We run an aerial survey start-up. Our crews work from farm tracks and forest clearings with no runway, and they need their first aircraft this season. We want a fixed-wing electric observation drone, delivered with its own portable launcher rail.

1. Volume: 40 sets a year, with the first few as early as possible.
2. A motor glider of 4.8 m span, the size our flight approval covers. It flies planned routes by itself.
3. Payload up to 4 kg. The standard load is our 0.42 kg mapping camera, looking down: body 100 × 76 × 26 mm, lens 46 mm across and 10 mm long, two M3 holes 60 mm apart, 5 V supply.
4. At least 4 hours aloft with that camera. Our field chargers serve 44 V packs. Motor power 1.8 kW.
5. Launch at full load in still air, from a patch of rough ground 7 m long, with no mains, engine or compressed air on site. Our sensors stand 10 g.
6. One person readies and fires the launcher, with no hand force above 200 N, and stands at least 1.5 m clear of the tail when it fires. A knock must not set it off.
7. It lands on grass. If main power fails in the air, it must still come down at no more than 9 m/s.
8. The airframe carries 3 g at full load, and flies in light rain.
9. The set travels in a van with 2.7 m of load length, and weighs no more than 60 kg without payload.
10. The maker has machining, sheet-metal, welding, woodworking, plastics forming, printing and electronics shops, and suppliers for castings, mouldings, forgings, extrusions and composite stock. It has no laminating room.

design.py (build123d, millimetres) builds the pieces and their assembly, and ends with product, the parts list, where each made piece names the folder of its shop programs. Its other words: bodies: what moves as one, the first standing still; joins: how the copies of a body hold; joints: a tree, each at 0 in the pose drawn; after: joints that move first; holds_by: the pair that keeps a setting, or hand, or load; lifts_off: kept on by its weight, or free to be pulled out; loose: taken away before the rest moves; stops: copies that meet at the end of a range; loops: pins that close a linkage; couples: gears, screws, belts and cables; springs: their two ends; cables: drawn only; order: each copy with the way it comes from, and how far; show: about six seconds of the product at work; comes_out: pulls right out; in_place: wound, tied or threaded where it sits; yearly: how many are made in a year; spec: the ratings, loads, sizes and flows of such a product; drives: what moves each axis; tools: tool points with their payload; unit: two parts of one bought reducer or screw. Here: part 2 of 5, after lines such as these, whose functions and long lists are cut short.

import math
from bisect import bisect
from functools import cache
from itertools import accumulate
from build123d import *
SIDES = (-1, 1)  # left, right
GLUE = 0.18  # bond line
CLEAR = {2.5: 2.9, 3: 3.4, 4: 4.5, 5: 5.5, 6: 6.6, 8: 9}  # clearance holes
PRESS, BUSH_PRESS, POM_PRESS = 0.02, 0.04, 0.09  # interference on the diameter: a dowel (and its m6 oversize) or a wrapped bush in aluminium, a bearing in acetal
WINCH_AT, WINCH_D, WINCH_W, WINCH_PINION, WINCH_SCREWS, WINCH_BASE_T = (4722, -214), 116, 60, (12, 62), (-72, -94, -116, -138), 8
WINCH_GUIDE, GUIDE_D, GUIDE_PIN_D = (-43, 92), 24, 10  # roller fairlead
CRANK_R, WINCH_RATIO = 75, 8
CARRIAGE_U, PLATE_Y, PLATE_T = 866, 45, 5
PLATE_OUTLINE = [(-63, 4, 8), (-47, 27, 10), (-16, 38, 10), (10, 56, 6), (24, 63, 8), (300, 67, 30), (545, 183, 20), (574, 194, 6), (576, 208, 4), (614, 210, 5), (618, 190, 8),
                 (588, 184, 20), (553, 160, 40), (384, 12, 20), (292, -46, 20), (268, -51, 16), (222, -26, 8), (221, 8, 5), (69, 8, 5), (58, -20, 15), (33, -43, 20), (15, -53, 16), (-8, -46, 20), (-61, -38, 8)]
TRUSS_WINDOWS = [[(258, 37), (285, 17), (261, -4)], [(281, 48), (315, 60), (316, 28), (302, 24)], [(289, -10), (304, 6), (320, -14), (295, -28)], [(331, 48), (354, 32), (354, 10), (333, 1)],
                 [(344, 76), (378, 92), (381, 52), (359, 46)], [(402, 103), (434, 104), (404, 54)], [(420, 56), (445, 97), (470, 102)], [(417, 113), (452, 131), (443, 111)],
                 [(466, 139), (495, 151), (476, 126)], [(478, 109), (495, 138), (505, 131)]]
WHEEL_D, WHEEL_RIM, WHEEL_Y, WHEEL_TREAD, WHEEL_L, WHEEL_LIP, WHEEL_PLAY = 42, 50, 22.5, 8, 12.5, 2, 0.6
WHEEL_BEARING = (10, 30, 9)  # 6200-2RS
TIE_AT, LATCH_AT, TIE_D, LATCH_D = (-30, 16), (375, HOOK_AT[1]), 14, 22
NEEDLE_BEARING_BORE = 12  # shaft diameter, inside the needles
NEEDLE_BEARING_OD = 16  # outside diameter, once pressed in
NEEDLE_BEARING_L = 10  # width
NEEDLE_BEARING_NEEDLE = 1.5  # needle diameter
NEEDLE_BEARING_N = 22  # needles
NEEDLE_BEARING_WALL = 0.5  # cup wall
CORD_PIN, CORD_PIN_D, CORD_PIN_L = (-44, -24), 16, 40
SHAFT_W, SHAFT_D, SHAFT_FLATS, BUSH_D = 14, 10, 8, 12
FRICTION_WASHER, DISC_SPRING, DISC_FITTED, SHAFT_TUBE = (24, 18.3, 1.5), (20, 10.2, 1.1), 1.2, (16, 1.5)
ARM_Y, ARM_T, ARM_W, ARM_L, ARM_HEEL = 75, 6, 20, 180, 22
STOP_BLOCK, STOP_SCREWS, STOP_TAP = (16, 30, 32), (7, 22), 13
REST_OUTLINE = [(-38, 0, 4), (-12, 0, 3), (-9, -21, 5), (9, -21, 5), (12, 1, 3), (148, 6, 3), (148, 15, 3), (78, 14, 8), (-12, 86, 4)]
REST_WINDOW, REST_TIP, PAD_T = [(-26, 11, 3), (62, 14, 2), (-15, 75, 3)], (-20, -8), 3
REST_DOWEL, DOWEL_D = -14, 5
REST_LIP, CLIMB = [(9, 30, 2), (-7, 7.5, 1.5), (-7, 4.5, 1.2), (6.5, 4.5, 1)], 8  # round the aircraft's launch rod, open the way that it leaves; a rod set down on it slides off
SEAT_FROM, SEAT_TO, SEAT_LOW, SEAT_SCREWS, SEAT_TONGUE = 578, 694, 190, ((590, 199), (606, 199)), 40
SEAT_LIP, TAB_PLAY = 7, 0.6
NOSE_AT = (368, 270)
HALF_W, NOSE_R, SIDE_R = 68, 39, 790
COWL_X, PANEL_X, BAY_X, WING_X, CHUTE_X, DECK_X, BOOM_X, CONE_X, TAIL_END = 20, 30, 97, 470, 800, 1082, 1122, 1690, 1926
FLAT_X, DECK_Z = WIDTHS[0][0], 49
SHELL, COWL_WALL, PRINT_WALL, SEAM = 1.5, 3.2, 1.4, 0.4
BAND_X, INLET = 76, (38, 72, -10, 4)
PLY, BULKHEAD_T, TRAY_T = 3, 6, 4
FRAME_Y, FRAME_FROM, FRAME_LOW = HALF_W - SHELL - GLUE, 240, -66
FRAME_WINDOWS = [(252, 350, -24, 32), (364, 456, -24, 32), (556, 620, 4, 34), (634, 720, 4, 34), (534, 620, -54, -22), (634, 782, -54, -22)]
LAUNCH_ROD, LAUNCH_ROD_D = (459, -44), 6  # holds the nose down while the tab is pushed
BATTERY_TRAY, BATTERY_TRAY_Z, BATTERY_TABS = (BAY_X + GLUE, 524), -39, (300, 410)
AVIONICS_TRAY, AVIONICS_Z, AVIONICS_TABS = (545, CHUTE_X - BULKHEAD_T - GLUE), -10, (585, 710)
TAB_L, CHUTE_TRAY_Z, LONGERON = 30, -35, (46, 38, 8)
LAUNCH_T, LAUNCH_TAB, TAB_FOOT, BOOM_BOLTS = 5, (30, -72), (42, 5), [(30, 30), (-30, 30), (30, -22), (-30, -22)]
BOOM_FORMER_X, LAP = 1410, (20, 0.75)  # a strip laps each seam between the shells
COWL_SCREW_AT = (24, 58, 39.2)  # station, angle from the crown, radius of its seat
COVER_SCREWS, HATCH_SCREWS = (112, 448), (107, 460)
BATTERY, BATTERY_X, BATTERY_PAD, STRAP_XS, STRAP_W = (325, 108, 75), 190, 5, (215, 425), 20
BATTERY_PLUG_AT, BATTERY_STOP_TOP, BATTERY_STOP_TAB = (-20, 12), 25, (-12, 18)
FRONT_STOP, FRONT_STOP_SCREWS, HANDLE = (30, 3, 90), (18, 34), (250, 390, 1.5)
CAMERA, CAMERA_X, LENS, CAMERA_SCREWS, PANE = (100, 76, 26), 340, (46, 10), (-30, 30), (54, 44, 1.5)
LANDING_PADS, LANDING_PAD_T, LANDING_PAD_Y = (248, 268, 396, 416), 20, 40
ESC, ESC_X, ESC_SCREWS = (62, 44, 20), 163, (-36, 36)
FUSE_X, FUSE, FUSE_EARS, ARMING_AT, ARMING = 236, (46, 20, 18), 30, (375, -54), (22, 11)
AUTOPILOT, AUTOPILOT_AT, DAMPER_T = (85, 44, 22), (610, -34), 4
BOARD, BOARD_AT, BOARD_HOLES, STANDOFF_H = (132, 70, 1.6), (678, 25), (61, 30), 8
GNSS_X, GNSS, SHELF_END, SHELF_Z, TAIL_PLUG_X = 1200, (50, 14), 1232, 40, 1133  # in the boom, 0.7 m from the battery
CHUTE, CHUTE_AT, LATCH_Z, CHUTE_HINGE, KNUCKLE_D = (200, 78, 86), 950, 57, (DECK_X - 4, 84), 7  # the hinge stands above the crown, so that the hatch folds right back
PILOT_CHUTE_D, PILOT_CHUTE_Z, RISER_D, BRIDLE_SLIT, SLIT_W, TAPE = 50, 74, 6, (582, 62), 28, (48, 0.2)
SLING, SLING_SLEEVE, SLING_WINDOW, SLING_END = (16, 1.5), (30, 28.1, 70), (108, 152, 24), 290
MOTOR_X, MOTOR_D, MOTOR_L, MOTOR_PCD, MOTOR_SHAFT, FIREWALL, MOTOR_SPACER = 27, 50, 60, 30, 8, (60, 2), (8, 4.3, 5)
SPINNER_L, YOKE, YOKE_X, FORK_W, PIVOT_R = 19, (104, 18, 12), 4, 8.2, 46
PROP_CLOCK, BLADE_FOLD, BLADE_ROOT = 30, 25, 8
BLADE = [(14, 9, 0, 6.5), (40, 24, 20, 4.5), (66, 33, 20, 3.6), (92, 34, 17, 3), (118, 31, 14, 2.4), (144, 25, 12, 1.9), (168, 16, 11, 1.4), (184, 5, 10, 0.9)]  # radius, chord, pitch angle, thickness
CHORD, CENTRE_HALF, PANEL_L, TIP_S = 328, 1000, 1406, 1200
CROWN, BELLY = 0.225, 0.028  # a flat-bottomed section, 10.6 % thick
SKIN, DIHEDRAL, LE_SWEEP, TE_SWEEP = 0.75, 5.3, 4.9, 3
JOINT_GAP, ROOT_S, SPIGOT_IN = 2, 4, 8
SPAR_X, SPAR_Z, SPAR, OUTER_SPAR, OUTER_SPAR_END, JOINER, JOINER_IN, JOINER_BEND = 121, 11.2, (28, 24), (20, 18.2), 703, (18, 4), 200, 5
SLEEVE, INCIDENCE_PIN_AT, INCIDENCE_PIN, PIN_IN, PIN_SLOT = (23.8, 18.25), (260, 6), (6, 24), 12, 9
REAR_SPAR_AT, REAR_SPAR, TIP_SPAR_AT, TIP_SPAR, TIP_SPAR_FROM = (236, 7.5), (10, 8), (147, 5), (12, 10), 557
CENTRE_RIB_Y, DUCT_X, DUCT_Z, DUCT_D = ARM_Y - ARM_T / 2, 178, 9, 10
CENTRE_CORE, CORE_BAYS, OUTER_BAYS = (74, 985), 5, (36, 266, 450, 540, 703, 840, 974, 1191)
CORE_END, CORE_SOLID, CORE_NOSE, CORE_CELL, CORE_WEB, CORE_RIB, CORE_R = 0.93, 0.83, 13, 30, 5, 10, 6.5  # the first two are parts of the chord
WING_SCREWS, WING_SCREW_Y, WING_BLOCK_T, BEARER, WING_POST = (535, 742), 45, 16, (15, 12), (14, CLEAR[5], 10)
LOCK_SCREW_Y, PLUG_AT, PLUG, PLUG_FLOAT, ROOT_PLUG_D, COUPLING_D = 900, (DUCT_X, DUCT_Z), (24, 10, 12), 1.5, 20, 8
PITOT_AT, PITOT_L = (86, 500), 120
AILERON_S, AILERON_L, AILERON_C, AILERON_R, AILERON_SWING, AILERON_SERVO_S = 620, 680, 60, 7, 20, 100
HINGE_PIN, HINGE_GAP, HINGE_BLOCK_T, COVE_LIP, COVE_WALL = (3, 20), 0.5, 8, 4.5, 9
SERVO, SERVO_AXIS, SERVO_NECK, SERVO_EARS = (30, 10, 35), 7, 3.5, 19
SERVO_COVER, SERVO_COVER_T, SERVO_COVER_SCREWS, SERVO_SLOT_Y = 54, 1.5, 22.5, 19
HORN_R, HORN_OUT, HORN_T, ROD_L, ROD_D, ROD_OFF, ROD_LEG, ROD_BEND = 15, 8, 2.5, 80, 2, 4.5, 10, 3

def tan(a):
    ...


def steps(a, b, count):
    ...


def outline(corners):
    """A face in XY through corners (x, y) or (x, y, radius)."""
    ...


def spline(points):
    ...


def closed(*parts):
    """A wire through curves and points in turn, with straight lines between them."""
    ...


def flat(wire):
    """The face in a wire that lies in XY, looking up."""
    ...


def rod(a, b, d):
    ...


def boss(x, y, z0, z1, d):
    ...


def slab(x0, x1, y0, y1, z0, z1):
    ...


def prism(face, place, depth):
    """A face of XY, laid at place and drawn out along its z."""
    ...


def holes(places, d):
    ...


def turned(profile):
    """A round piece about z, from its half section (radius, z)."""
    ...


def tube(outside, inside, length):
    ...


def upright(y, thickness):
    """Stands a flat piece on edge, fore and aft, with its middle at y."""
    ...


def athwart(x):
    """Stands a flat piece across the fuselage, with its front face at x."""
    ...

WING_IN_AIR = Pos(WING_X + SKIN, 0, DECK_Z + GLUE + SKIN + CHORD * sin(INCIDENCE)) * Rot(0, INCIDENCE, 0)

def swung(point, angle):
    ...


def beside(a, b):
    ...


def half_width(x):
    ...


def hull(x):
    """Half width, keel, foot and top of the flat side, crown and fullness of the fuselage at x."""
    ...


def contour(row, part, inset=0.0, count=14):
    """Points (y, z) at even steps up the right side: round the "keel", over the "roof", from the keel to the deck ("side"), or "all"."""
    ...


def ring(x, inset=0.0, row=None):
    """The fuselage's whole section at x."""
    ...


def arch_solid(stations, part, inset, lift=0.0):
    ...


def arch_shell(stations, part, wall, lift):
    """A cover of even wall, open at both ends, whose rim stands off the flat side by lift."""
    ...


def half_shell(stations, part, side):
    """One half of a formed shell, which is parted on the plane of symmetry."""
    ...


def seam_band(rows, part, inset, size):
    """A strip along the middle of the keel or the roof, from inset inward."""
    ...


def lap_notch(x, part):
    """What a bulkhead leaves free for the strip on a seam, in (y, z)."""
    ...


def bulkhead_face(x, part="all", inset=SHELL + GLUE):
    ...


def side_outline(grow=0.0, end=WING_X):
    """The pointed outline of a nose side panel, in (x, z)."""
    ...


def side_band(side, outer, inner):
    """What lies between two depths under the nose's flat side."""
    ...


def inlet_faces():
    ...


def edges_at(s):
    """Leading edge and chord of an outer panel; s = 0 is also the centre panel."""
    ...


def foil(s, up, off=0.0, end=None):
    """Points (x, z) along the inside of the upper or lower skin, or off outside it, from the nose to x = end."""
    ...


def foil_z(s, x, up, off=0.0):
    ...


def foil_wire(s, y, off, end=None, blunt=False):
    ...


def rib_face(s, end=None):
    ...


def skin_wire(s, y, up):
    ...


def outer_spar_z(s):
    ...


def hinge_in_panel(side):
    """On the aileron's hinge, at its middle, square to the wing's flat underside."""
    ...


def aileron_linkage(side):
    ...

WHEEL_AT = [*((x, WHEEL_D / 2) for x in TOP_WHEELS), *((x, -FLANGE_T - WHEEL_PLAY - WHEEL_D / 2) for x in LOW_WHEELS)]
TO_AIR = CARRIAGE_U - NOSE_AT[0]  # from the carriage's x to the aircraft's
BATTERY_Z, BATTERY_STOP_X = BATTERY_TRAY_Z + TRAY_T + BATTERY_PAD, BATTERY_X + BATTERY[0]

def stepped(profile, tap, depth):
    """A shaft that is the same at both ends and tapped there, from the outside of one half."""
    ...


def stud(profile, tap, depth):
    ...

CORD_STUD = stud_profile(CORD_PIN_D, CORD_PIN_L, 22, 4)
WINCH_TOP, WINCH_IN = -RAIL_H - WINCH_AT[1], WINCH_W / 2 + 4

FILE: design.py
def make_winch_frame():
    with BuildPart() as frame:
        for side in SIDES:
            with BuildSketch(Plane(upright(side * (WINCH_IN + 1.5), 3))):
                add(outline([(-56, WINCH_TOP), (-56, 88, 8), (-26, -24, 22), (30, -24, 22), (62, 40, 20), (28, WINCH_TOP)]))
                holes([(0, 0), WINCH_PINION], 12.2)
            extrude(amount=3)
        add(slab(-20, 26, -WINCH_IN, WINCH_IN, WINCH_TOP - WINCH_BASE_T, WINCH_TOP))
        add(slab(WINCH_SCREWS[-1] - 12, 0, -14, 14, WINCH_TOP - WINCH_BASE_T, WINCH_TOP))
        add(rod((WINCH_GUIDE[0], -WINCH_IN, WINCH_GUIDE[1]), (WINCH_GUIDE[0], WINCH_IN, WINCH_GUIDE[1]), GUIDE_PIN_D))
        add([rod((x, 0, 0), (x, 0, WINCH_TOP), CLEAR[6]) for x in WINCH_SCREWS], mode=Mode.SUBTRACT)
    return frame.part


def make_winch_roller():
    return tube(GUIDE_D, GUIDE_PIN_D + 0.1, 2 * WINCH_IN - 0.6)


def make_winch_drum():
    r, a, end = WINCH_D / 2 - 2, WINCH_W / 2, WINCH_IN + 5
    return turned([(0, -end), (6, -end), (6, -WINCH_IN + 0.3), (12, -WINCH_IN + 0.3), (12, -a), (r, -a), (r, 3 - a), (20, 3 - a), (20, a - 6), (r, a - 6), (r, a), (12, a), (12, WINCH_IN - 0.3), (6, WINCH_IN - 0.3), (6, end), (0, end)])


def make_winch_crank():
    with BuildPart() as crank:
        a, end, r = WINCH_W / 2, WINCH_IN + 7, (WINCH_D / 2 - 2) / WINCH_RATIO
        add(turned([(0, -end), (16, -end), (16, -WINCH_IN - 3.3), (6, -WINCH_IN - 3.3), (6, a - 6), (r, a - 6), (r, WINCH_IN - 0.3), (6, WINCH_IN - 0.3), (6, end), (0, end)]))  # load brake, pinion
        with BuildSketch(Plane.XY.offset(end)):
            with Locations((0, -CRANK_R / 2)):
                SlotCenterToCenter(CRANK_R, 24, rotation=90)
        extrude(amount=6)
    return crank.part


def make_winch_grip():
    return turned([(0, 0), (6, 0), (6, 6), (11, 8), (12, 84, 4), (0, 84)])


# ---------------------------------------------------------------- carriage
STOP_AT = (ARM_W / 2, SHAFT_W + ARM_W / 2)  # the block's front lower corner


def make_side_plate():
    with BuildPart() as plate:
        with BuildSketch():
            add(outline(PLATE_OUTLINE))
            add([outline([(*p, 2) for p in window]) for window in TRUSS_WINDOWS], mode=Mode.SUBTRACT)
            holes(WHEEL_AT, 8.1)
            holes([TIE_AT, LATCH_AT, CORD_PIN], CLEAR[8])
            holes([(0, SHAFT_W)], BUSH_D)
            holes([beside(STOP_AT, (STOP_BLOCK[0] / 2, w)) for w in STOP_SCREWS], CLEAR[4])
            holes(SEAT_SCREWS, CLEAR[5])
        extrude(amount=PLATE_T)
    return plate.part


def wheel_bore():
    r, lip = (WHEEL_BEARING[1] - POM_PRESS) / 2, WHEEL_BEARING[1] / 2 - 2
    return [(r + 0.4, WHEEL_L), (r, WHEEL_L - 0.4), (r, WHEEL_LIP), (lip, WHEEL_LIP), (lip, 0)]


def wheel_rim():
    r, rim = WHEEL_D / 2, WHEEL_RIM / 2
    return [(r - 0.5, 0), (r, 0.5), (r, WHEEL_TREAD), (rim, WHEEL_TREAD + 0.7), (rim, WHEEL_L - 0.5), (rim - 0.5, WHEEL_L)]


def make_wheel():
    return turned([*wheel_rim(), *wheel_bore()])


WHEEL_SPACER = (18, 8.2, PLATE_Y - WHEEL_Y - WHEEL_LIP - WHEEL_BEARING[2])
SPACER_SEAT_R, SPACER_SEAT_L = WHEEL_BEARING[0] / 2 - 0.005, WHEEL_BEARING[2] - 0.5  # carries the bearing, and ends short of the screw's head
SPACER_SEAT = [(SPACER_SEAT_R - 0.3, -SPACER_SEAT_L), (SPACER_SEAT_R, 0.3 - SPACER_SEAT_L), (SPACER_SEAT_R, 0)]
SPACER_NOSE = [(7.5, 0), (7.5, 2), (WHEEL_SPACER[0] / 2, 5)]  # bears on the inner ring only


def make_wheel_spacer():
    outside, inside, length = WHEEL_SPACER
    return turned([(inside / 2, -SPACER_SEAT_L), *SPACER_SEAT, *SPACER_NOSE, (outside / 2, length), (inside / 2, length)])


TIE_BAR = [(TIE_D / 2, PLATE_Y - 0.5), (TIE_D / 2 - 0.5, PLATE_Y)]


def make_tie_bar():
    with BuildPart() as bar:
        add(stepped(TIE_BAR, 8, 14))
    return bar.part


def make_latch_axle():
    with BuildPart() as axle:
        add(stepped([(NEEDLE_BEARING_BORE / 2, PLATE_Y)], 8, 14))
    return axle.part


LATCH_ROLLER, NEEDLE_SEAT = (LATCH_D, NEEDLE_BEARING_BORE + 1, 2 * PLATE_Y - 1), (NEEDLE_BEARING_OD - PRESS, NEEDLE_BEARING_L + 1)


def make_latch_roller():
    (d, depth), length = NEEDLE_SEAT, LATCH_ROLLER[2]
    with BuildPart() as roller:
        add(tube(*LATCH_ROLLER))
        add([boss(0, 0, z, z + depth, d) for z in (0, length - depth)], mode=Mode.SUBTRACT)
    return roller.part


def make_needle_bearing_cup():
    with BuildPart() as cup:
        Cylinder(NEEDLE_BEARING_OD / 2, NEEDLE_BEARING_L)
        fillet(cup.edges().filter_by(GeomType.CIRCLE), 0.8 * NEEDLE_BEARING_WALL)  # drawn and rolled over
        Cylinder(NEEDLE_BEARING_OD / 2 - NEEDLE_BEARING_WALL, NEEDLE_BEARING_L - 2 * NEEDLE_BEARING_WALL, mode=Mode.SUBTRACT)
        Cylinder(NEEDLE_BEARING_BORE / 2 + 0.2 * NEEDLE_BEARING_NEEDLE, NEEDLE_BEARING_L, mode=Mode.SUBTRACT)  # the lips keep the cage in
    return Pos(0, 0, NEEDLE_BEARING_L / 2) * cup.part


def make_needle_bearing_needles():
    middle, room = (NEEDLE_BEARING_BORE + NEEDLE_BEARING_NEEDLE) / 2, NEEDLE_BEARING_L - 2 * NEEDLE_BEARING_WALL
    with BuildPart() as needles:
        Cylinder(middle + 0.25 * NEEDLE_BEARING_NEEDLE, room - 0.2)  # the cage
        Cylinder(middle - 0.2 * NEEDLE_BEARING_NEEDLE, room, mode=Mode.SUBTRACT)
        with PolarLocations(middle, NEEDLE_BEARING_N):
            Cylinder(NEEDLE_BEARING_NEEDLE / 2 - 0.01, room - 0.4 * NEEDLE_BEARING_NEEDLE - 0.6)
    return Pos(0, 0, NEEDLE_BEARING_L / 2) * needles.part


def make_cord_pin():
    return stud(CORD_STUD, 8, 14)


SHAFT_SHOULDER, SHAFT_END = ARM_Y - 2, ARM_Y + ARM_T + DISC_FITTED - 0.5  # arms and washers stay clear of both, so that the screws set the disc springs
CRADLE_SHAFT = [(SHAFT_D / 2 - 0.025, SHAFT_END - 0.4), (SHAFT_D / 2 - 0.425, SHAFT_END)]


def make_cradle_shaft():
    with BuildPart() as shaft:
        add(stepped(CRADLE_SHAFT, 4, 11))
        add([slab(x * SHAFT_FLATS / 2, x * SHAFT_D, -SHAFT_D, SHAFT_D, z * SHAFT_SHOULDER, z * 2 * ARM_Y) for x in SIDES for z in SIDES], mode=Mode.SUBTRACT)
    return shaft.part


def make_flanged_bush():
    return turned([(SHAFT_D / 2, -6), ((BUSH_D + BUSH_PRESS) / 2, -6), ((BUSH_D + BUSH_PRESS) / 2, 0), (9, 0), (9, 1), (SHAFT_D / 2, 1)])


def make_shaft_tube():
    """Keeps the side plates apart against the disc springs."""
    outside, wall = SHAFT_TUBE
    return tube(outside, outside - 2 * wall, 2 * PLATE_Y)


def make_friction_washer():
    return tube(*FRICTION_WASHER)


def make_disc_spring():
    """DIN 2093 A 20, pressed down from 1.55 to its fitted height: 1570 N, and 10 N m at the two friction washers."""
    outside, inside, t = DISC_SPRING
    return turned([(outside / 2, 0), (outside / 2, t), (inside / 2, DISC_FITTED), (inside / 2, DISC_FITTED - t)])


ARM_SLEEVE = (FRICTION_WASHER[0], SHAFT_D + 0.4, ARM_Y - PLATE_Y - PLATE_T - FRICTION_WASHER[2])


def make_arm_sleeve():
    return tube(*ARM_SLEEVE)


def make_cradle_arm():
    a = ARM_W / 2
    with BuildPart() as arm:
        with BuildSketch():
            add(outline([(-a, -ARM_HEEL, 6), (a, -ARM_HEEL, 2), (a, ARM_L + a, 8), (-a, ARM_L + a, 8)]))
            add(Face(Wire.make_circle(SHAFT_D / 2 + 0.1)) & Face.make_rect(SHAFT_FLATS + 0.2, 2 * SHAFT_D), mode=Mode.SUBTRACT)
            holes([(0, ARM_L)], CLEAR[6])
            holes([(0, ARM_L + REST_DOWEL)], DOWEL_D + 0.1)
        extrude(amount=ARM_T)
    return arm.part


def pad_place():
    """Middle and slope of a rest's pad, which lies against the wing just behind its leading edge."""
    x = TO_AIR + sum(REST_TIP) / 2 - WING_X - SKIN
    a, b = ((WING_IN_AIR * Pos(x, 0, z - GLUE / 2)).position for x, z in (foil(0, -1, SKIN, x + k)[-1] for k in (-0.5, 0.5)))
    return ((a.X + b.X) / 2 - TO_AIR, (a.Z + b.Z) / 2 + NOSE_AT[1] - SHAFT_W - ARM_L), math.degrees(math.atan2(b.Z - a.Z, b.X - a.X))


PAD_L = REST_TIP[1] - REST_TIP[0]


def make_wing_rest():
    (middle, slope), held = pad_place(), beside(LAUNCH_ROD, (-TO_AIR, NOSE_AT[1] - SHAFT_W - ARM_L))
    lip = [(*beside(held, swung((x, w), -CLIMB)), r) for x, w, r in REST_LIP]
    with BuildPart() as rest:
        with BuildSketch():
            add(outline([*REST_OUTLINE, *(beside(middle, swung((x * PAD_L / 2, -PAD_T), slope)) for x in (1, -1)), *lip]))
            add(outline(REST_WINDOW), mode=Mode.SUBTRACT)
            holes([(0, 0)], 6)
            holes([(0, REST_DOWEL)], DOWEL_D - PRESS)
        extrude(amount=ARM_T)
    return rest.part


def make_rest_pad():
    with BuildPart() as pad:
        with BuildSketch():
            RectangleRounded(PAD_L, ARM_T, 1)
        extrude(amount=PAD_T)
    return pad.part


def make_stop_block():
    with BuildPart() as block:
        Box(*STOP_BLOCK, align=(Align.CENTER, Align.MIN, Align.MIN))
        add([rod((0, w, 0), (0, w, STOP_TAP), 4) for w in STOP_SCREWS], mode=Mode.SUBTRACT)
    return block.part


def make_belly_seat():
    def keel(x):
        return x - SEAT_FROM, hull(x + TO_AIR)[1] + NOSE_AT[1] - 0.6 - SEAT_LOW
    push, length = BOOM_X + LAUNCH_T / 2 - TO_AIR - SEAT_FROM, SEAT_TO - SEAT_FROM
    with BuildPart() as seat:
        with BuildSketch(Plane.XZ):
            add(outline([(0, 0, 3), (push + 4, 0, 20), (length, keel(SEAT_TO)[1] - 4), keel(SEAT_TO), keel(SEAT_FROM)]))
        extrude(amount=PLATE_Y, both=True)
        with BuildSketch():
            add(outline([(0, -PLATE_Y - 1), (push + 4, -PLATE_Y - 1), (length, -SEAT_TONGUE / 2, 8), (length, SEAT_TONGUE / 2, 8), (push + 4, PLATE_Y + 1), (0, PLATE_Y + 1)]))
        extrude(amount=60, mode=Mode.INTERSECT)
        a, floor, top = TAB_FOOT[0] / 2 + TAB_PLAY, LAUNCH_TAB[1] + NOSE_AT[1] - SEAT_LOW, keel(SEAT_FROM + push)[1]
        with BuildSketch(Plane.XY.offset(floor)):
            add(outline([(-1, -a - 4), (push - 12, -a), (push, -a), (push, a), (push - 12, a), (-1, a + 4)]))  # the launch tab leaves forward
        extrude(amount=30, mode=Mode.SUBTRACT)
        add(prism(outline([(-a, top - 8), (a, top - 8), (a + 7, top + 1), (-a - 7, top + 1)]), athwart(-1), push - SEAT_LIP), mode=Mode.SUBTRACT)  # leads it in from above
        under = floor + TAB_FOOT[1] + TAB_PLAY
        lip = outline([(push + 1, under), (push, under), (push - SEAT_LIP, under + SEAT_LIP * tan(CLIMB)), (push - SEAT_LIP, under + 4), (push - 1, top - 0.5), (push + 1, top - 0.5)])
        near = LAUNCH_TAB[0] / 2 + TAB_PLAY
        add([prism(lip, upright(side * (near + a + 1) / 2, a + 1 - near), a + 1 - near) for side in SIDES])  # over the tab's foot: they hold the tail down
        for side in SIDES:
            for x, w in SEAT_SCREWS:
                add(rod((x - SEAT_FROM, side * PLATE_Y, w - SEAT_LOW), (x - SEAT_FROM, side * (PLATE_Y - 11), w - SEAT_LOW), 6), mode=Mode.SUBTRACT)  # inserts
    return seat.part


# ---------------------------------------------------------------- fuselage
MOTOR_HOLES = [swung((MOTOR_PCD / 2, 0), 45 + 90 * k) for k in range(4)]
MOTOR_VENTS = [swung((23, 0), 90 * k) for k in range(4)]
HATCH_LUG_Z = hull(HATCH_SCREWS[0])[4] - 8
COWL_SCREWS = [Pos(COWL_SCREW_AT[0], 0, 0) * Rot(-side * COWL_SCREW_AT[1], 0, 0) * Pos(0, 0, COWL_SCREW_AT[2]) for side in SIDES]


def make_nose_cowl():
    back = BAY_X - SEAM / 2
    with BuildPart() as cowl:
        add(Solid.make_loft([ring(x) for x in steps(COWL_X, back, 9)]))
        add(Solid.make_loft([ring(x, COWL_WALL) for x in steps(MOTOR_X, back - 4, 8)]), mode=Mode.SUBTRACT)
        add(Solid.make_loft([ring(x, -1) for x in (BAND_X, BAND_X + 0.8)]) - Solid.make_loft([ring(x, 0.7) for x in (BAND_X - 0.2, BAND_X + 1)]) & slab(0, 200, -60, 60, 20, 99), mode=Mode.SUBTRACT)
        window = prism(side_outline(0.6, BAY_X + 5).face(), upright(0, 200), 200)
        for side in SIDES:
            add(window & side_band(side, -5, SHELL + GLUE / 2), mode=Mode.SUBTRACT)  # rebate for the side panel
            add([prism(face, upright(side * 45, 30), 30) for face in inlet_faces()], mode=Mode.SUBTRACT)
        add(prism(outline([(-34, -62, 14), (34, -62, 14), (34, 32, 14), (-34, 32, 14)]), athwart(back - 5), 6), mode=Mode.SUBTRACT)
        add(slab(back - 2, HATCH_SCREWS[0] + 7, -8, 8, HATCH_LUG_Z - 8, HATCH_LUG_Z))
        add(boss(HATCH_SCREWS[0], 0, HATCH_LUG_Z - 9, HATCH_LUG_Z, 5), mode=Mode.SUBTRACT)
        add(slab(back - 2, back + 6, -36, 36, BATTERY_TRAY_Z - 3, BATTERY_TRAY_Z - GLUE / 2) - slab(0, 200, -24, 24, -99, 0) + [slab(back - 4, back, side * 24, side * 44, BATTERY_TRAY_Z - 3, BATTERY_TRAY_Z + TRAY_T) for side in SIDES])
        add(rod((0, 0, 0), (COWL_X + FIREWALL[1], 0, 0), FIREWALL[0] + 0.5), mode=Mode.SUBTRACT)
        for places, d in (([(0, 0)], 14), (MOTOR_HOLES, MOTOR_SPACER[0] + 0.3), (MOTOR_VENTS, 8)):
            add([rod((0, y, z), (MOTOR_X + 1, y, z), d) for y, z in places], mode=Mode.SUBTRACT)
        add([seat * boss(0, 0, z, 5, d) for seat in COWL_SCREWS for z, d in ((0, 4.8), (-7.5, 1.7))], mode=Mode.SUBTRACT)
    return cowl.part


def make_firewall():
    with BuildPart() as firewall:
        with BuildSketch():
            Circle(FIREWALL[0] / 2)
            holes([(0, 0)], 14)
            holes(MOTOR_HOLES, CLEAR[4])
            holes(MOTOR_VENTS, 8)
        extrude(amount=FIREWALL[1])
    return firewall.part


def make_motor_spacer():
    return tube(*MOTOR_SPACER)


def arming_face():
    x, z, (a, b) = *ARMING_AT, (v / 2 + 0.15 for v in ARMING)
    return outline([(x - a, z - b), (x + a, z - b), (x + a, z + b), (x - a, z + b)])


def side_panel_face(side):
    return side_outline(0, WING_X - GLUE).face().cut(*inlet_faces(), Pos(*LAUNCH_ROD) * Face(Wire.make_circle(LAUNCH_ROD_D / 2 + 0.3)), *([arming_face()] if side > 0 else [])).face()


def side_panel(side):
    with BuildPart() as panel:
        add(side_band(side, 0, SHELL))
        add(prism(side_panel_face(side), upright(0, 200), 200), mode=Mode.INTERSECT)
    return panel.part


def make_left_side_panel():
    return side_panel(-1)


def make_right_side_panel():
    return side_panel(1)


BAY = [BAY_X + SEAM / 2 + (WING_X - SEAM - BAY_X - SEAM / 2) * t for t in steps(0, 1, 18)]
HATCH_SEATS = [hull(x)[4] - 3.5 for x in HATCH_SCREWS]
COVER_SEAT_Z = BATTERY_TRAY_Z - 5
PANE_Z = hull(CAMERA_X)[1] + 4


def make_front_hatch():
    with BuildPart() as hatch:
        add(arch_shell(BAY, "roof", PRINT_WALL, 1))
        room = arch_solid(BAY, "roof", PRINT_WALL / 2, 1)
        for x, seat in zip(HATCH_SCREWS, HATCH_SEATS):
            add(boss(x, 0, seat - 4.5, 99, 14) & room)
            add([boss(x, 0, seat, 99, 8.4), boss(x, 0, 0, 99, CLEAR[4])], mode=Mode.SUBTRACT)
    return hatch.part


def make_belly_cover():
    with BuildPart() as cover:
        add(arch_shell(BAY, "keel", PRINT_WALL, -SEAM))
        room = arch_solid(BAY, "keel", PRINT_WALL / 2, -SEAM)
        for x in COVER_SCREWS:
            add([boss(x, 0, -120, hull(x)[2] - 4, 12) & room, boss(x, 0, hull(x)[2] - 5, BATTERY_TRAY_Z, 12)])
            add([boss(x, 0, -120, COVER_SEAT_Z, 8.4), boss(x, 0, -120, 0, CLEAR[4])], mode=Mode.SUBTRACT)
        add(boss(CAMERA_X, 0, -120, PANE_Z + PANE[2], PANE[0] + 4) & room)  # the camera looks down through a pane
        add([boss(CAMERA_X, 0, -120, 0, PANE[1]), boss(CAMERA_X, 0, PANE_Z - GLUE / 2, 0, PANE[0] + 0.6)], mode=Mode.SUBTRACT)
    return cover.part


def make_camera_pane():
    return tube(PANE[0], 0, PANE[2])


def make_landing_pad():
    """Four fill the belly before and behind the camera, up to the battery's tray; the leads pass beside them."""
    keel, top = contour(hull(LANDING_PADS[-1]), "keel", PRINT_WALL + GLUE), BATTERY_TRAY_Z - 1.5
    shoulder = [(LANDING_PAD_Y, keel[-1][1]), (LANDING_PAD_Y, top)]
    with BuildPart() as pad:
        with BuildSketch():
            add(flat(closed(spline(keel), *shoulder, *((-y, z) for y, z in shoulder[::-1]), spline([(-y, z) for y, z in keel[::-1]]))))
        extrude(amount=LANDING_PAD_T)
    return pad.part


CENTRE = steps(WING_X + GLUE, BOOM_X - LAUNCH_T / 2 - GLUE, 26)
BOOM = steps(BOOM_X + LAUNCH_T / 2 + GLUE, CONE_X - GLUE, 10)


def shell(stations, part, side):
    with BuildPart() as half:
        add(half_shell(stations, part, side))
    return half.part


def make_left_centre_shell():
    return shell(CENTRE, "side", -1)


def make_right_centre_shell():
    return shell(CENTRE, "side", 1)


def make_left_boom_shell():
    return shell(BOOM, "all", -1)


def make_right_boom_shell():
    return shell(BOOM, "all", 1)


KEEL_LAP = (WING_X + BULKHEAD_T + GLUE / 2, BOOM_X - LAUNCH_T / 2 - BULKHEAD_T - GLUE / 2)
BOOM_LAP = (BOOM_X + LAUNCH_T / 2 + BULKHEAD_T + GLUE / 2, CONE_X - 13)


def lap_strip(ends, part):
    with BuildPart() as strip:
        add(seam_band([(x, hull(x)) for x in steps(*ends, 26)], part, SHELL + GLUE, LAP))
    return strip.part


def make_keel_strip():
    return lap_strip(KEEL_LAP, "keel")


def make_lower_boom_strip():
    return lap_strip(BOOM_LAP, "keel")


def make_upper_boom_strip():
    return lap_strip(BOOM_LAP, "roof")


def window(x0, x1, y0, y1, r=0):
    add(outline([(x0, y0, r), (x1, y0, r), (x1, y1, r), (x0, y1, r)]), mode=Mode.SUBTRACT)


def make_side_frame():
    nose = [(WING_IN_AIR * Pos(x, 0, z - GLUE)).position for x, z in foil(0, -1, SKIN, 130)[2:]]
    end = CHUTE_X - BULKHEAD_T - GLUE / 2
    with BuildPart() as frame:
        with BuildSketch():
            add(flat(closed((FRAME_FROM, FRAME_LOW), (end, FRAME_LOW), (end, DECK_Z), spline([(p.X, p.Z) for p in nose[::-1]]), (WING_X + 1, nose[0].Z), (WING_X + 1, DECK_Z - 3), (FRAME_FROM, DECK_Z - 5))))
            for corners in FRAME_WINDOWS:
                window(*corners, 10)
            holes([LAUNCH_ROD], LAUNCH_ROD_D + 0.2)
            with Locations(ARMING_AT):
                Rectangle(ARMING[0] + 1, ARMING[1] + 1, mode=Mode.SUBTRACT)
            window(BATTERY_STOP_X - 0.1, BATTERY_STOP_X + BULKHEAD_T + 0.1, BATTERY_STOP_TAB[0] - 0.1, BATTERY_STOP_TAB[1] + 0.1)
            for tabs, z in ((BATTERY_TABS, BATTERY_TRAY_Z), (AVIONICS_TABS, AVIONICS_Z)):
                for x in tabs:
                    window(x - TAB_L / 2 - 0.1, x + TAB_L / 2 + 0.1, z - 0.1, z + TRAY_T + 0.1)
            for x in WING_SCREWS:
                window(x - BEARER[0] / 2 - 0.1, x + BEARER[0] / 2 + 0.1, BEARER_Z - 0.1, BEARER_Z + BEARER[1] + 0.1)
        extrude(amount=PLY)
    return frame.part


BEARER_Z = DECK_Z - WING_POST[2] - BEARER[1]
INNER_Y = FRAME_Y - PLY - GLUE / 2


def make_wing_bearer():
    with BuildPart() as bearer:
        Box(BEARER[0], 2 * FRAME_Y - 0.6, BEARER[1], align=(Align.CENTER, Align.CENTER, Align.MIN))
        add([boss(0, side * WING_SCREW_Y, 0, BEARER[1], 5) for side in SIDES], mode=Mode.SUBTRACT)
    return bearer.part


def make_wing_post():
    return tube(*WING_POST)


def make_launch_rod():
    return tube(LAUNCH_ROD_D, 0, 2 * ARM_Y)


def make_battery_stop():
    low, high = BATTERY_STOP_TAB
    half = [(INNER_Y, BATTERY_TRAY_Z + TRAY_T + GLUE / 2), (INNER_Y, low), (FRAME_Y - 0.3, low), (FRAME_Y - 0.3, high), (INNER_Y, high), (INNER_Y, BATTERY_STOP_TOP)]
    with BuildPart() as stop:
        with BuildSketch():
            add(outline(half + [(-y, z) for y, z in half[::-1]]))
        extrude(amount=BULKHEAD_T)
    return stop.part


FRONT_STOP_AT = [(BATTERY_X - FRONT_STOP_SCREWS[0], side * FRONT_STOP_SCREWS[1]) for side in SIDES]


def make_front_stop():
    """Keeps the battery from sliding forward as the parachute opens. With it unscrewed, the battery is drawn out from under the wing and lifted by its handle."""
    leg, wall, length = FRONT_STOP
    with BuildPart() as stop:
        with BuildSketch(Plane.XZ):
            add(outline([(0, 0), (0, leg), (wall, leg), (wall, wall), (leg, wall), (leg, 0)]))
        extrude(amount=length / 2, both=True)
        add([boss(BATTERY_X - x, y, 0, wall, CLEAR[4]) for x, y in FRONT_STOP_AT], mode=Mode.SUBTRACT)
    return stop.part


def tray_edge(tabs):
    return [(x + dx, y) for x in tabs for dx, y in ((-TAB_L / 2, INNER_Y), (-TAB_L / 2, FRAME_Y - 0.3), (TAB_L / 2, FRAME_Y - 0.3), (TAB_L / 2, INNER_Y))]


STRAP_Y = BATTERY[1] / 2 + 1
FUSE_SCREWS = [(FUSE_X, side * FUSE_EARS) for side in SIDES]


def make_battery_tray():
    x0, x1 = BATTERY_TRAY
    half = [(x0, 44), (x0 + 45, half_width(x0 + 45) - 3), (FRAME_FROM - 30, INNER_Y), *tray_edge(BATTERY_TABS), (WING_X - 8, INNER_Y), (WING_X - 8, 55), (x1, 55)]
    with BuildPart() as tray:
        with BuildSketch():
            add(outline(half + [(x, -y) for x, y in half[::-1]]))
            for x in STRAP_XS:
                for side in SIDES:
                    window(x - STRAP_W / 2 - 1, x + STRAP_W / 2 + 1, side * (STRAP_Y - 2), side * (STRAP_Y + 1.5))
            holes([*((x, 0) for x in COVER_SCREWS), *FRONT_STOP_AT], 5.5)
            holes([(CAMERA_X + x, 0) for x in CAMERA_SCREWS], CLEAR[3])
            holes([*((ESC_X + x, 0) for x in ESC_SCREWS), *FUSE_SCREWS], CLEAR[3])
            for side in SIDES:
                window(128, 153, side * 26, side * 46, 6)  # cables and cooling air
            window(474, 508, -36, 36, 10)
        extrude(amount=TRAY_T)
    return tray.part


BOARD_POSTS = [(BOARD_AT[0] + x * BOARD_HOLES[0], BOARD_AT[1] + y * BOARD_HOLES[1]) for x in SIDES for y in SIDES]


def make_avionics_tray():
    x0, x1 = AVIONICS_TRAY
    half = [(x0, INNER_Y), *tray_edge(AVIONICS_TABS), (x1, INNER_Y)]
    with BuildPart() as tray:
        with BuildSketch():
            add(outline(half + [(x, -y) for x, y in half[::-1]]))
            holes(BOARD_POSTS, CLEAR[3])
            window(BOARD_AT[0] - 50, BOARD_AT[0] + 50, BOARD_AT[1] - 24, BOARD_AT[1] + 24, 8)
            window(752, 782, 20, 50, 8)
        extrude(amount=TRAY_T)
    return tray.part


def make_front_bulkhead():
    with BuildPart() as bulkhead:
        with BuildSketch():
            add(bulkhead_face(WING_X, "side", SHELL + 1.5 * GLUE))
            for side in SIDES:
                window(side * INNER_Y, side * 80, FRAME_LOW - GLUE / 2, 80)
            window(-56, 56, BATTERY_TRAY_Z - GLUE / 2, 80)
            window(-80, 80, DECK_Z - 4, 80)
            window(-44, 44, -84, BATTERY_TRAY_Z - 12, 12)
        extrude(amount=BULKHEAD_T)
    return bulkhead.part


LONGERONS = [(side * LONGERON[0], LONGERON[1]) for side in SIDES]
LATCH_EARS = [(SERVO_AXIS + k * SERVO_EARS, LATCH_Z - SERVO_NECK - SERVO[2] / 2) for k in SIDES]


def make_rear_bulkhead():
    with BuildPart() as bulkhead:
        with BuildSketch():
            add(bulkhead_face(CHUTE_X, "side"))
            window(-80, 80, DECK_Z - GLUE, 80)
            holes(LONGERONS, LONGERON[2] + 0.2)
            holes(LATCH_EARS, CLEAR[2.5])
            window(-TAB_L - 0.1, TAB_L + 0.1, CHUTE_TRAY_Z - 0.15, CHUTE_TRAY_Z + TRAY_T + 0.15)
            window(-48, 48, -84, CHUTE_TRAY_Z - 8, 12)
            window(-50, 50, CHUTE_TRAY_Z + 12, 12, 10)
            add(lap_notch(CHUTE_X, "keel"), mode=Mode.SUBTRACT)
        extrude(amount=BULKHEAD_T)
    return bulkhead.part


JOINT_X = BOOM_X - LAUNCH_T / 2 - BULKHEAD_T


def boom_window():
    window(-20, 20, -26, 46, 12)


def make_joint_bulkhead():
    with BuildPart() as bulkhead:
        with BuildSketch():
            add(bulkhead_face(JOINT_X + BULKHEAD_T))
            holes(LONGERONS, LONGERON[2] + 0.2)
            holes(BOOM_BOLTS, CLEAR[4])
            window(-TAB_L - 0.1, TAB_L + 0.1, CHUTE_TRAY_Z - 0.15, CHUTE_TRAY_Z + TRAY_T + 0.15)
            boom_window()
        extrude(amount=BULKHEAD_T)
    return bulkhead.part


def make_launch_frame():
    a, low, (b, foot) = LAUNCH_TAB[0] / 2, LAUNCH_TAB[1], (TAB_FOOT[0] / 2, LAUNCH_TAB[1] + TAB_FOOT[1])
    half = [(b, low, 1.5), (b, foot, 1), (a, foot), (a, low + 28)]
    with BuildPart() as frame:
        with BuildSketch():
            add(bulkhead_face(BOOM_X, inset=0))
            add(outline(half + [(-y, *rest) for y, *rest in half[::-1]]))  # the catapult pushes on this tab
            holes(BOOM_BOLTS, CLEAR[4])
            boom_window()
        extrude(amount=LAUNCH_T)
    return frame.part


def make_boom_bulkhead():
    with BuildPart() as bulkhead:
        with BuildSketch():
            add(bulkhead_face(BOOM_X + LAUNCH_T / 2 + BULKHEAD_T))
            holes(BOOM_BOLTS, 5.5)
            boom_window()
        extrude(amount=BULKHEAD_T)
    return bulkhead.part


def make_boom_former():
    with BuildPart() as former:
        with BuildSketch():
            add(bulkhead_face(BOOM_FORMER_X + PLY))
            window(-26, 26, -8, 64, 18)
            add([lap_notch(BOOM_FORMER_X + PLY, part) for part in ("keel", "roof")], mode=Mode.SUBTRACT)
        extrude(amount=PLY)
    return former.part

def make_receiver_shelf():
    edge = [(x, half_width(x) - SHELL - GLUE) for x in steps(BOOM_LAP[0], SHELF_END, 4)]
    with BuildPart() as shelf:
        with BuildSketch():
            add(flat(closed(spline(edge), spline([(x, -y) for x, y in edge[::-1]]))))
            holes([(GNSS_X - GNSS[0] / 2 - 13, 0)], 14)
        extrude(amount=PLY)
    return shelf.part


def make_longeron():
    return tube(LONGERON[2], LONGERON[2] - 2, JOINT_X - CHUTE_X + 2 * BULKHEAD_T - 0.5)


def make_parachute_tray():
    x0, x1 = CHUTE_X + GLUE / 2, JOINT_X - GLUE / 2
    half = [(CHUTE_X - BULKHEAD_T, TAB_L), (x0, TAB_L), (x0, 60), (x1, 46), (x1, TAB_L), (JOINT_X + BULKHEAD_T - 0.5, TAB_L)]
    with BuildPart() as tray:
        with BuildSketch():
            add(outline(half + [(x, -y) for x, y in half[::-1]]))
            for x in steps(812, 1040, 3):
                window(x, x + 62, -26, 26, 12)
        extrude(amount=TRAY_T)
    return tray.part


CHUTE_BAY = steps(CHUTE_X + SEAM, DECK_X - SEAM, 8)
CHUTE_LUG_Y, CATCH_X = 14, CHUTE_X + SERVO[1] / 2 + HORN_R


def hatch_knuckle(y0, y1, reach):
    """A knuckle above the crown, with a foot that runs out forward or aft."""
    (x, z), r, turn = CHUTE_HINGE, KNUCKLE_D / 2, math.copysign(1, reach)
    foot = outline([(x, z + r), (x + reach, z - 4), (x + reach, z - 5.5), (x + turn * 5, z - 5.5), (x + turn * 4.2, z - r), (x, z - r)])
    return prism(foot, upright((y0 + y1) / 2, abs(y1 - y0)), abs(y1 - y0)) + rod((x, y0, z), (x, y1, z), KNUCKLE_D)


def make_parachute_hatch():
    x, z = CHUTE_HINGE
    with BuildPart() as hatch:
        add(arch_shell(CHUTE_BAY, "roof", PRINT_WALL, 0.3))
        room = arch_solid(CHUTE_BAY, "roof", PRINT_WALL / 2, 0.3)
        add([slab(CATCH_X + 5, CATCH_X + 8, -7, 7, LATCH_Z - 4.6, 99) & room, slab(CATCH_X - 4, CATCH_X + 8, -7, 7, LATCH_Z - 4.6, LATCH_Z - HORN_T / 2 - 0.3)])  # the servo's arm lies over this catch
        add([slab(x - 24, x + 2, -CHUTE_LUG_Y - 6, CHUTE_LUG_Y + 6, z - 9, 99) & room, hatch_knuckle(-CHUTE_LUG_Y, CHUTE_LUG_Y, -20)])
        add(rod((x, -30, z), (x, 30, z), HINGE_PIN[0] + 0.4), mode=Mode.SUBTRACT)
        add(boss(CHUTE_AT, 0, PILOT_CHUTE_Z, 99, PILOT_CHUTE_D - 10) & room)  # the pilot chute's spring presses here
    return hatch.part


def make_rear_deck():
    x, z = CHUTE_HINGE
    stations = steps(DECK_X + SEAM, BOOM_X - LAUNCH_T / 2 - GLUE, 2)
    with BuildPart() as deck:
        add(arch_shell(stations, "roof", PRINT_WALL, GLUE / 2))
        room = arch_solid(stations, "roof", PRINT_WALL / 2, GLUE / 2)
        add(slab(x + 8, x + 14, -80, 80, DECK_Z + 1, 99) & room)  # this web takes the hinge's load to the sides
        add([hatch_knuckle(side * (CHUTE_LUG_Y + 0.4), side * (CHUTE_LUG_Y + 6), 20) for side in SIDES])
        add(rod((x, -30, z), (x, 30, z), HINGE_PIN[0] + 0.15), mode=Mode.SUBTRACT)
    return deck.part


def make_battery_pad():
    with BuildPart() as pad:
        with BuildSketch():
            RectangleRounded(BATTERY[0] - 20, 30, 4)
            with Locations((FUSE_X - BATTERY_X - BATTERY[0] / 2, 0)):
                SlotOverall(20, 8, rotation=90, mode=Mode.SUBTRACT)  # over a screw of the fuse holder
        extrude(amount=BATTERY_PAD)
    return pad.part


def make_damper_pad():
    with BuildPart() as pad:
        with BuildSketch():
            RectangleRounded(AUTOPILOT[0] - 6, AUTOPILOT[1] - 4, 4)
            RectangleRounded(AUTOPILOT[0] - 30, AUTOPILOT[1] - 24, 4, mode=Mode.SUBTRACT)
        extrude(amount=DAMPER_T)
    return pad.part


def make_power_board():
    with BuildPart() as board:
        with BuildSketch():
            Rectangle(*BOARD[:2])
            holes([(x * BOARD_HOLES[0], y * BOARD_HOLES[1]) for x in SIDES for y in SIDES], 3.2)
        extrude(amount=BOARD[2])
    return board.part


# ---------------------------------------------------------------- propeller
PIVOT_X = 2.1 + BLADE_ROOT / 2  # from the yoke's front face


def make_yoke():
    a, b, t = YOKE[0] / 2, YOKE[1] / 2, YOKE[2]
    with BuildPart() as yoke:
        with BuildSketch():
            RectangleRounded(*YOKE[:2], 3)
            Circle(MOTOR_SHAFT / 2, mode=Mode.SUBTRACT)
        extrude(amount=t)
        with BuildSketch(Plane.XY.offset(2)):  # the forks' floors stop the open blades
            for side in SIDES:
                x0, x1 = side * (PIVOT_R - BLADE_ROOT / 2 - 2), side * (a + 5)
                add(outline([(x0, -FORK_W / 2, 2.1), (x1, -FORK_W / 2), (x1, FORK_W / 2), (x0, FORK_W / 2, 2.1)]))
        extrude(amount=t, mode=Mode.SUBTRACT)
        add([rod((side * PIVOT_R, -b, PIVOT_X), (side * PIVOT_R, b, PIVOT_X), 3.1) for side in SIDES], mode=Mode.SUBTRACT)
        add(rod((0, 0, t / 2), (0, b, t / 2), 4), mode=Mode.SUBTRACT)
    return yoke.part


SPINNER_WALL = 1.6


def make_spinner():
    r = NOSE_R - 0.3
    with BuildPart() as spinner:
        add(turned([(4.52, 0), (r, 0, 3), (r, SPINNER_L), (r - SPINNER_WALL, SPINNER_L), (r - SPINNER_WALL, YOKE_X), (CLEAR[4] / 2, YOKE_X), (CLEAR[4] / 2, 4.52 - CLEAR[4] / 2)]))
        add(slab(-50, 50, -YOKE[1] / 2 - 0.2, YOKE[1] / 2 + 0.2, YOKE_X, 30), mode=Mode.SUBTRACT)
    return spinner.part


def make_blade():
    r = BLADE_ROOT / 2
    with BuildPart() as blade:
        sections = []
        for x, chord, pitch, thick in BLADE:
            with BuildSketch(Plane.YZ.offset(x), mode=Mode.PRIVATE) as section:
                Ellipse(chord / 2, thick / 2, rotation=pitch)
            sections.append(section.sketch)
        loft(sections)
        with BuildSketch(Plane.XZ):
            Circle(r)
            add(outline([(0, -r), (BLADE[0][0] + 1, -r), (BLADE[0][0] + 1, r - 0.6), (0, r)]))
            Circle(1.55, mode=Mode.SUBTRACT)
        extrude(amount=r, both=True)
    return blade.part


def make_motor_stator():
    with BuildPart() as stator:
        add(turned([(5.1, 0), (MOTOR_D / 2 - 2, 0), (MOTOR_D / 2, 2), (MOTOR_D / 2, 10), (20.5, 10), (20.5, MOTOR_L - 9), (5.1, MOTOR_L - 9)]))  # bearing tube, laminations and windings
        add([boss(x, y, 0, 7, 4) for x, y in MOTOR_HOLES], mode=Mode.SUBTRACT)
    return stator.part


def make_motor_rotor():
    r, tip, shoulder = MOTOR_SHAFT / 2 - 0.01, YOKE_X + 0.5 - MOTOR_X, YOKE_X + YOKE[2] - MOTOR_X
    with BuildPart() as rotor:
        add(turned([(2, tip), (r - 0.4, tip), (r, tip + 0.4), (r, shoulder), (5, shoulder), (5, -0.6), (6.5, -0.6), (6.5, -0.1), (5.05, -0.1), (5.05, MOTOR_L - 8.9), (8, MOTOR_L - 8.9), (8, MOTOR_L - 4), (21, MOTOR_L - 4), (21, 10.6),
                    (MOTOR_D / 2, 10.6), (MOTOR_D / 2, MOTOR_L - 3), (MOTOR_D / 2 - 3, MOTOR_L), (0, MOTOR_L), (0, tip + 10), (2, tip + 10)]))
        add(slab(-5, 5, r - 0.5, 9, tip, shoulder - 1), mode=Mode.SUBTRACT)  # flat for the set screw
        add([boss(*swung((14, 0), 60 * k), MOTOR_L - 5, MOTOR_L, 8) for k in range(6)], mode=Mode.SUBTRACT)
    return rotor.part


# ---------------------------------------------------------------- wing
SKIN_END = CENTRE_HALF - JOINT_GAP


def wing_screw_at(x, y, z):
    return (WING_IN_AIR.inverse() * Pos(x, y, z)).position


def centre_skin_holes(up):
    """Place on the skin, and diameter."""
    places = [(wing_screw_at(x, 0, DECK_Z + (25 if up > 0 else 0)).X, side * WING_SCREW_Y, 8) for x in WING_SCREWS for side in SIDES]
    places += [(DUCT_X, 0, ROOT_PLUG_D), (PITOT_AT[0], 0, COUPLING_D), (*PITOT_AT, 6.2), *((SPAR_X, side * LOCK_SCREW_Y, 9) for side in SIDES)] if up < 0 else []
    return [((x, y, foil_z(0, x, up, SKIN)), d) for x, y, d in places]


def sling_window():
    front, back, width = SLING_WINDOW
    return outline([(x, y * width / 2, 5) for x, y in ((front, -1), (back, -1), (back, 1), (front, 1))])


def centre_skin(up):
    with BuildPart() as skin:
        add(Solid.make_loft([skin_wire(0, y, up) for y in steps(-SKIN_END, SKIN_END, 8)]))
        add([boss(x, y, z - 5, z + 5, d) for (x, y, z), d in centre_skin_holes(up)], mode=Mode.SUBTRACT)
        if up > 0:
            add(prism(sling_window(), Pos(), 40), mode=Mode.SUBTRACT)
    return skin.part


def make_upper_centre_skin():
    return centre_skin(1)


def make_lower_centre_skin():
    return centre_skin(-1)


def skin_cutouts(side, up):
    """Outlines in the panel's plan: the aileron's bay, and below it the servo's window."""
    def plan(place, corners):
        return outline([(*tuple((place * Pos(x, y, 0)).position)[:2], r) for x, y, r in corners])
    a, b = AILERON_L / 2 + HINGE_GAP, SERVO_COVER / 2 + 0.4
    bay = plan(hinge_in_panel(side), [(-COVE_LIP, -a, 1.6), (80, -a, 0), (80, a, 0), (-COVE_LIP, a, 1.6)])
    return [bay, plan(aileron_linkage(side)["cover"], [(-b, -b, 4), (b, -b, 4), (b, b, 4), (-b, b, 4)])][: 1 + (up < 0)]


def outer_skin(side, up):
    with BuildPart() as skin:
        add(Solid.make_loft([skin_wire(s, side * s, up) for s in steps(ROOT_S + GLUE, TIP_S - GLUE, 8)]))
        add([prism(face, Pos(0, 0, -40), 80) for face in skin_cutouts(side, up)], mode=Mode.SUBTRACT)
    return skin.part


def make_left_upper_skin():
    return outer_skin(-1, 1)


def make_left_lower_skin():
    return outer_skin(-1, -1)


def make_right_upper_skin():
    return outer_skin(1, 1)


def make_right_lower_skin():
    return outer_skin(1, -1)


def rib_window(s, x0, x1, web=4.5):
    """A lightening hole that follows the skins."""
    corners = [(x, foil_z(s, x, up, -web)) for x, up in ((x0, -1), (x1, -1), (x1, 1), (x0, 1))]
    r = min(4, 0.4 * min(corners[2][1] - corners[1][1], corners[3][1] - corners[0][1]))
    return outline([(*p, r) for p in corners])


def centre_rib_face():
    return rib_face(0).cut(Pos(SPAR_X, SPAR_Z) * Face(Wire.make_circle(SPAR[0] / 2 + 0.1)), Pos(*REAR_SPAR_AT) * Face(Wire.make_circle(REAR_SPAR[0] / 2 + 0.1))).face()


def make_centre_rib():
    with BuildPart() as rib:
        with BuildSketch():
            add(centre_rib_face())
            add([rib_window(0, 28, 96), rib_window(0, 146, 220)], mode=Mode.SUBTRACT)
        extrude(amount=PLY)
    return rib.part


def make_end_rib():
    with BuildPart() as rib:
        with BuildSketch():
            add(centre_rib_face())
            add(rib_window(0, 28, 96, 6), mode=Mode.SUBTRACT)
            with Locations(PLUG_AT):
                Rectangle(PLUG[0] + 0.2, PLUG[1] + 0.2, mode=Mode.SUBTRACT)
            with Locations(INCIDENCE_PIN_AT):
                SlotOverall(PIN_SLOT, INCIDENCE_PIN[0] + 0.2, mode=Mode.SUBTRACT)  # sets the incidence, and takes up what the pin is off in pitch
        extrude(amount=BULKHEAD_T)
    return rib.part


def make_wing_block():
    with BuildPart() as block:
        with BuildSketch():
            add(centre_rib_face())
            add([rib_window(0, 20, 52), rib_window(0, 76, 100), rib_window(0, 144, 222)], mode=Mode.SUBTRACT)
        extrude(amount=WING_BLOCK_T)
        for x in WING_SCREWS:
            a, b = (wing_screw_at(x, 0, DECK_Z + z) for z in (-5, 45))
            add(rod((a.X, a.Z, WING_BLOCK_T / 2), (b.X, b.Z, WING_BLOCK_T / 2), CLEAR[5]), mode=Mode.SUBTRACT)
    return block.part


def cove_x(side, s, x):
    """Where the line x aft of the aileron's hinge crosses the span s."""
    p = (hinge_in_panel(side) * Pos(x, 0, 0)).position
    return p.X - (s - abs(p.Y)) * tan(TE_SWEEP)


# A core of rigid foam, bonded to the spars and to both skins, laps the skins' seam at the leading edge and leaves them about 30 mm free: they bear 9 MPa before they buckle
def core_bed(side):
    """The plane of a panel's flat underside, on which its core is drawn; side 0 is the centre panel, in the middle of either half."""
    return Location(Plane((0, 0, GLUE / 2 - BELLY * CHORD), x_dir=(1, 0, BELLY), z_dir=(-BELLY, -side * BELLY * tan(TE_SWEEP), 1)))


def on_bed(side, x, y, z):
    return (core_bed(side).inverse() * Pos(x, y, z)).position


def core_sections(side):
    """Span and y of two sections, a little past the core's ends."""
    return [(s, side * s) for s in (OUTER_BAYS[0] - 1, OUTER_BAYS[-1] + 1)] if side else [(0, k * (CORE_HALF + 1)) for k in SIDES]


def chord_at(s, part):
    front, chord = edges_at(s)
    return front + part * chord


def core_plan(side):
    """Corners of the outline, from the front of one end aft and round to the front of the other."""
    if not side:
        return [(-20, -CORE_HALF), (CORE_END * CHORD - 1, -CORE_HALF), (CORE_END * CHORD - 1, CORE_HALF), (-20, CORE_HALF)]
    a, (root, *_, tip) = AILERON_L / 2 + HINGE_GAP + HINGE_BLOCK_T + 1, OUTER_BAYS
    inner, outer = (on_bed(side, *(hinge_in_panel(side) * Pos(-COVE_WALL - PLY - 2 * GLUE, k * side * (a + CORE_R), 0)).position) for k in SIDES)
    return [(-20, side * root), *((chord_at(s, CORE_END) - 1, side * s) for s in (root, abs(inner.Y))), (inner.X, inner.Y, CORE_R), (outer.X, outer.Y, CORE_R),
            *((chord_at(s, CORE_END) - 1, side * s) for s in (abs(outer.Y), tip)), (-20, side * tip)]


def core_grooves(side):
    """Ends and radius of each groove for a spar, a lead or the hose; they are open above."""
    if not side:
        lines = [((SPAR_X, SPAR_Z), SPAR[0]), (REAR_SPAR_AT, REAR_SPAR[0]), (PLUG_AT, DUCT_D), ((PITOT_AT[0], DUCT_Z), DUCT_D)]
        return [(*(on_bed(0, x, y, z) for _, y in core_sections(0)), d / 2 + 0.1) for (x, z), d in lines]
    return [(*(on_bed(side, SPAR_X, side * s, outer_spar_z(s)) for s in (OUTER_BAYS[0] - 1, OUTER_SPAR_END + 14)), OUTER_SPAR[0] / 2 + 0.1),
            (*(on_bed(side, TIP_SPAR_AT[0], y, TIP_SPAR_AT[1]) for _, y in core_sections(side)), TIP_SPAR[0] / 2 + 0.1)]


def cells(ys, fronts, backs):
    """Corners of pockets side by side between two lines, each given by its x at the two ys."""
    widths = [b - a + CORE_WEB for a, b in zip(fronts, backs)]
    count = min(math.ceil(sum(widths) / 2 / (CORE_CELL + CORE_WEB)), int(min(widths) / (2 * CORE_R + 1 + CORE_WEB)))
    near, far = (steps(a, b + CORE_WEB, count) for a, b in zip(fronts, backs))
    return [[(near[k], ys[0]), (near[k + 1] - CORE_WEB, ys[0]), (far[k + 1] - CORE_WEB, ys[1]), (far[k], ys[1])] for k in range(count)]


def core_cells(side):
    def flanks(x, size):
        return [[x + 0.5 + k * (size[0] / 2 + CORE_WEB)] * 2 for k in SIDES]
    pockets, stations = [], OUTER_BAYS if side else steps(-CORE_HALF, CORE_HALF, CORE_BAYS)
    for a, b in zip(stations, stations[1:]):
        ends = a + CORE_RIB / 2, b - CORE_RIB / 2
        if not side:
            lines = [[CORE_NOSE] * 2, *flanks(SPAR_X, SPAR), *flanks(REAR_SPAR_AT[0], REAR_SPAR), [CORE_SOLID * CHORD] * 2]
            pockets += [cell for front, back in zip(lines[::2], lines[1::2]) for cell in cells(ends, front, back)]
            continue
        ys, outer, tip = [side * s for s in ends], flanks(SPAR_X, OUTER_SPAR), flanks(TIP_SPAR_AT[0], TIP_SPAR)
        notched = [abs(abs(s) - AILERON_S) < AILERON_L / 2 + 30 for s in (a, b)]
        backs = [cove_x(1, s, -COVE_WALL - PLY - CORE_WEB - 1) if any(notched) else chord_at(s, CORE_SOLID) for s in ends]
        pockets += cells(ys, [edges_at(s)[0] + CORE_NOSE for s in ends], (outer if b <= OUTER_SPAR_END else tip)[0])
        pockets += cells(ys, (outer if b < TIP_SPAR_FROM else tip)[1], backs)
    return pockets


CORE_HALF, CORE_Y = (CENTRE_CORE[1] - CENTRE_CORE[0]) / 2, sum(CENTRE_CORE) / 2
CORE_HOLES, CORE_HOLE_D = [(SPAR_X, k * (LOCK_SCREW_Y - CORE_Y)) for k in SIDES], 12  # for the joiner's lock screw, whichever half it lies in


def wing_core(side):
    with BuildPart() as core:
        add(core_bed(side).inverse() * Solid.make_loft([foil_wire(s, y, -GLUE / 2, chord_at(s, CORE_END)) for s, y in core_sections(side)], True))
        with BuildSketch(Plane.XY.offset(-1)):
            add(outline(core_plan(side)))
            add([outline([(*corner, CORE_R) for corner in cell]) for cell in core_cells(side)], mode=Mode.SUBTRACT)
            if not side:
                holes(CORE_HOLES, CORE_HOLE_D)
        extrude(amount=50, mode=Mode.INTERSECT)
        if side:  # the servo's room, under the ribs that bear the upper skin
            a = SERVO_COVER / 2 + 6
            room = outline([(-a, -a, CORE_R), (a, -a, CORE_R), (a, a, CORE_R), (-a, a, CORE_R)])
            add(prism(room, core_bed(side).inverse() * aileron_linkage(side)["cover"] * Pos(0, 0, -2), SERVO[1] + 4), mode=Mode.SUBTRACT)
        for *ends, r in core_grooves(side):
            add(Solid.make_loft([closed(Edge.make_three_point_arc(p - (r, 0, 0), p - (0, 0, r), p + (r, 0, 0)), p + (r, 0, 40), p + (-r, 0, 40)) for p in ends], True), mode=Mode.SUBTRACT)
    return core.part


def make_centre_core():
    return wing_core(0)
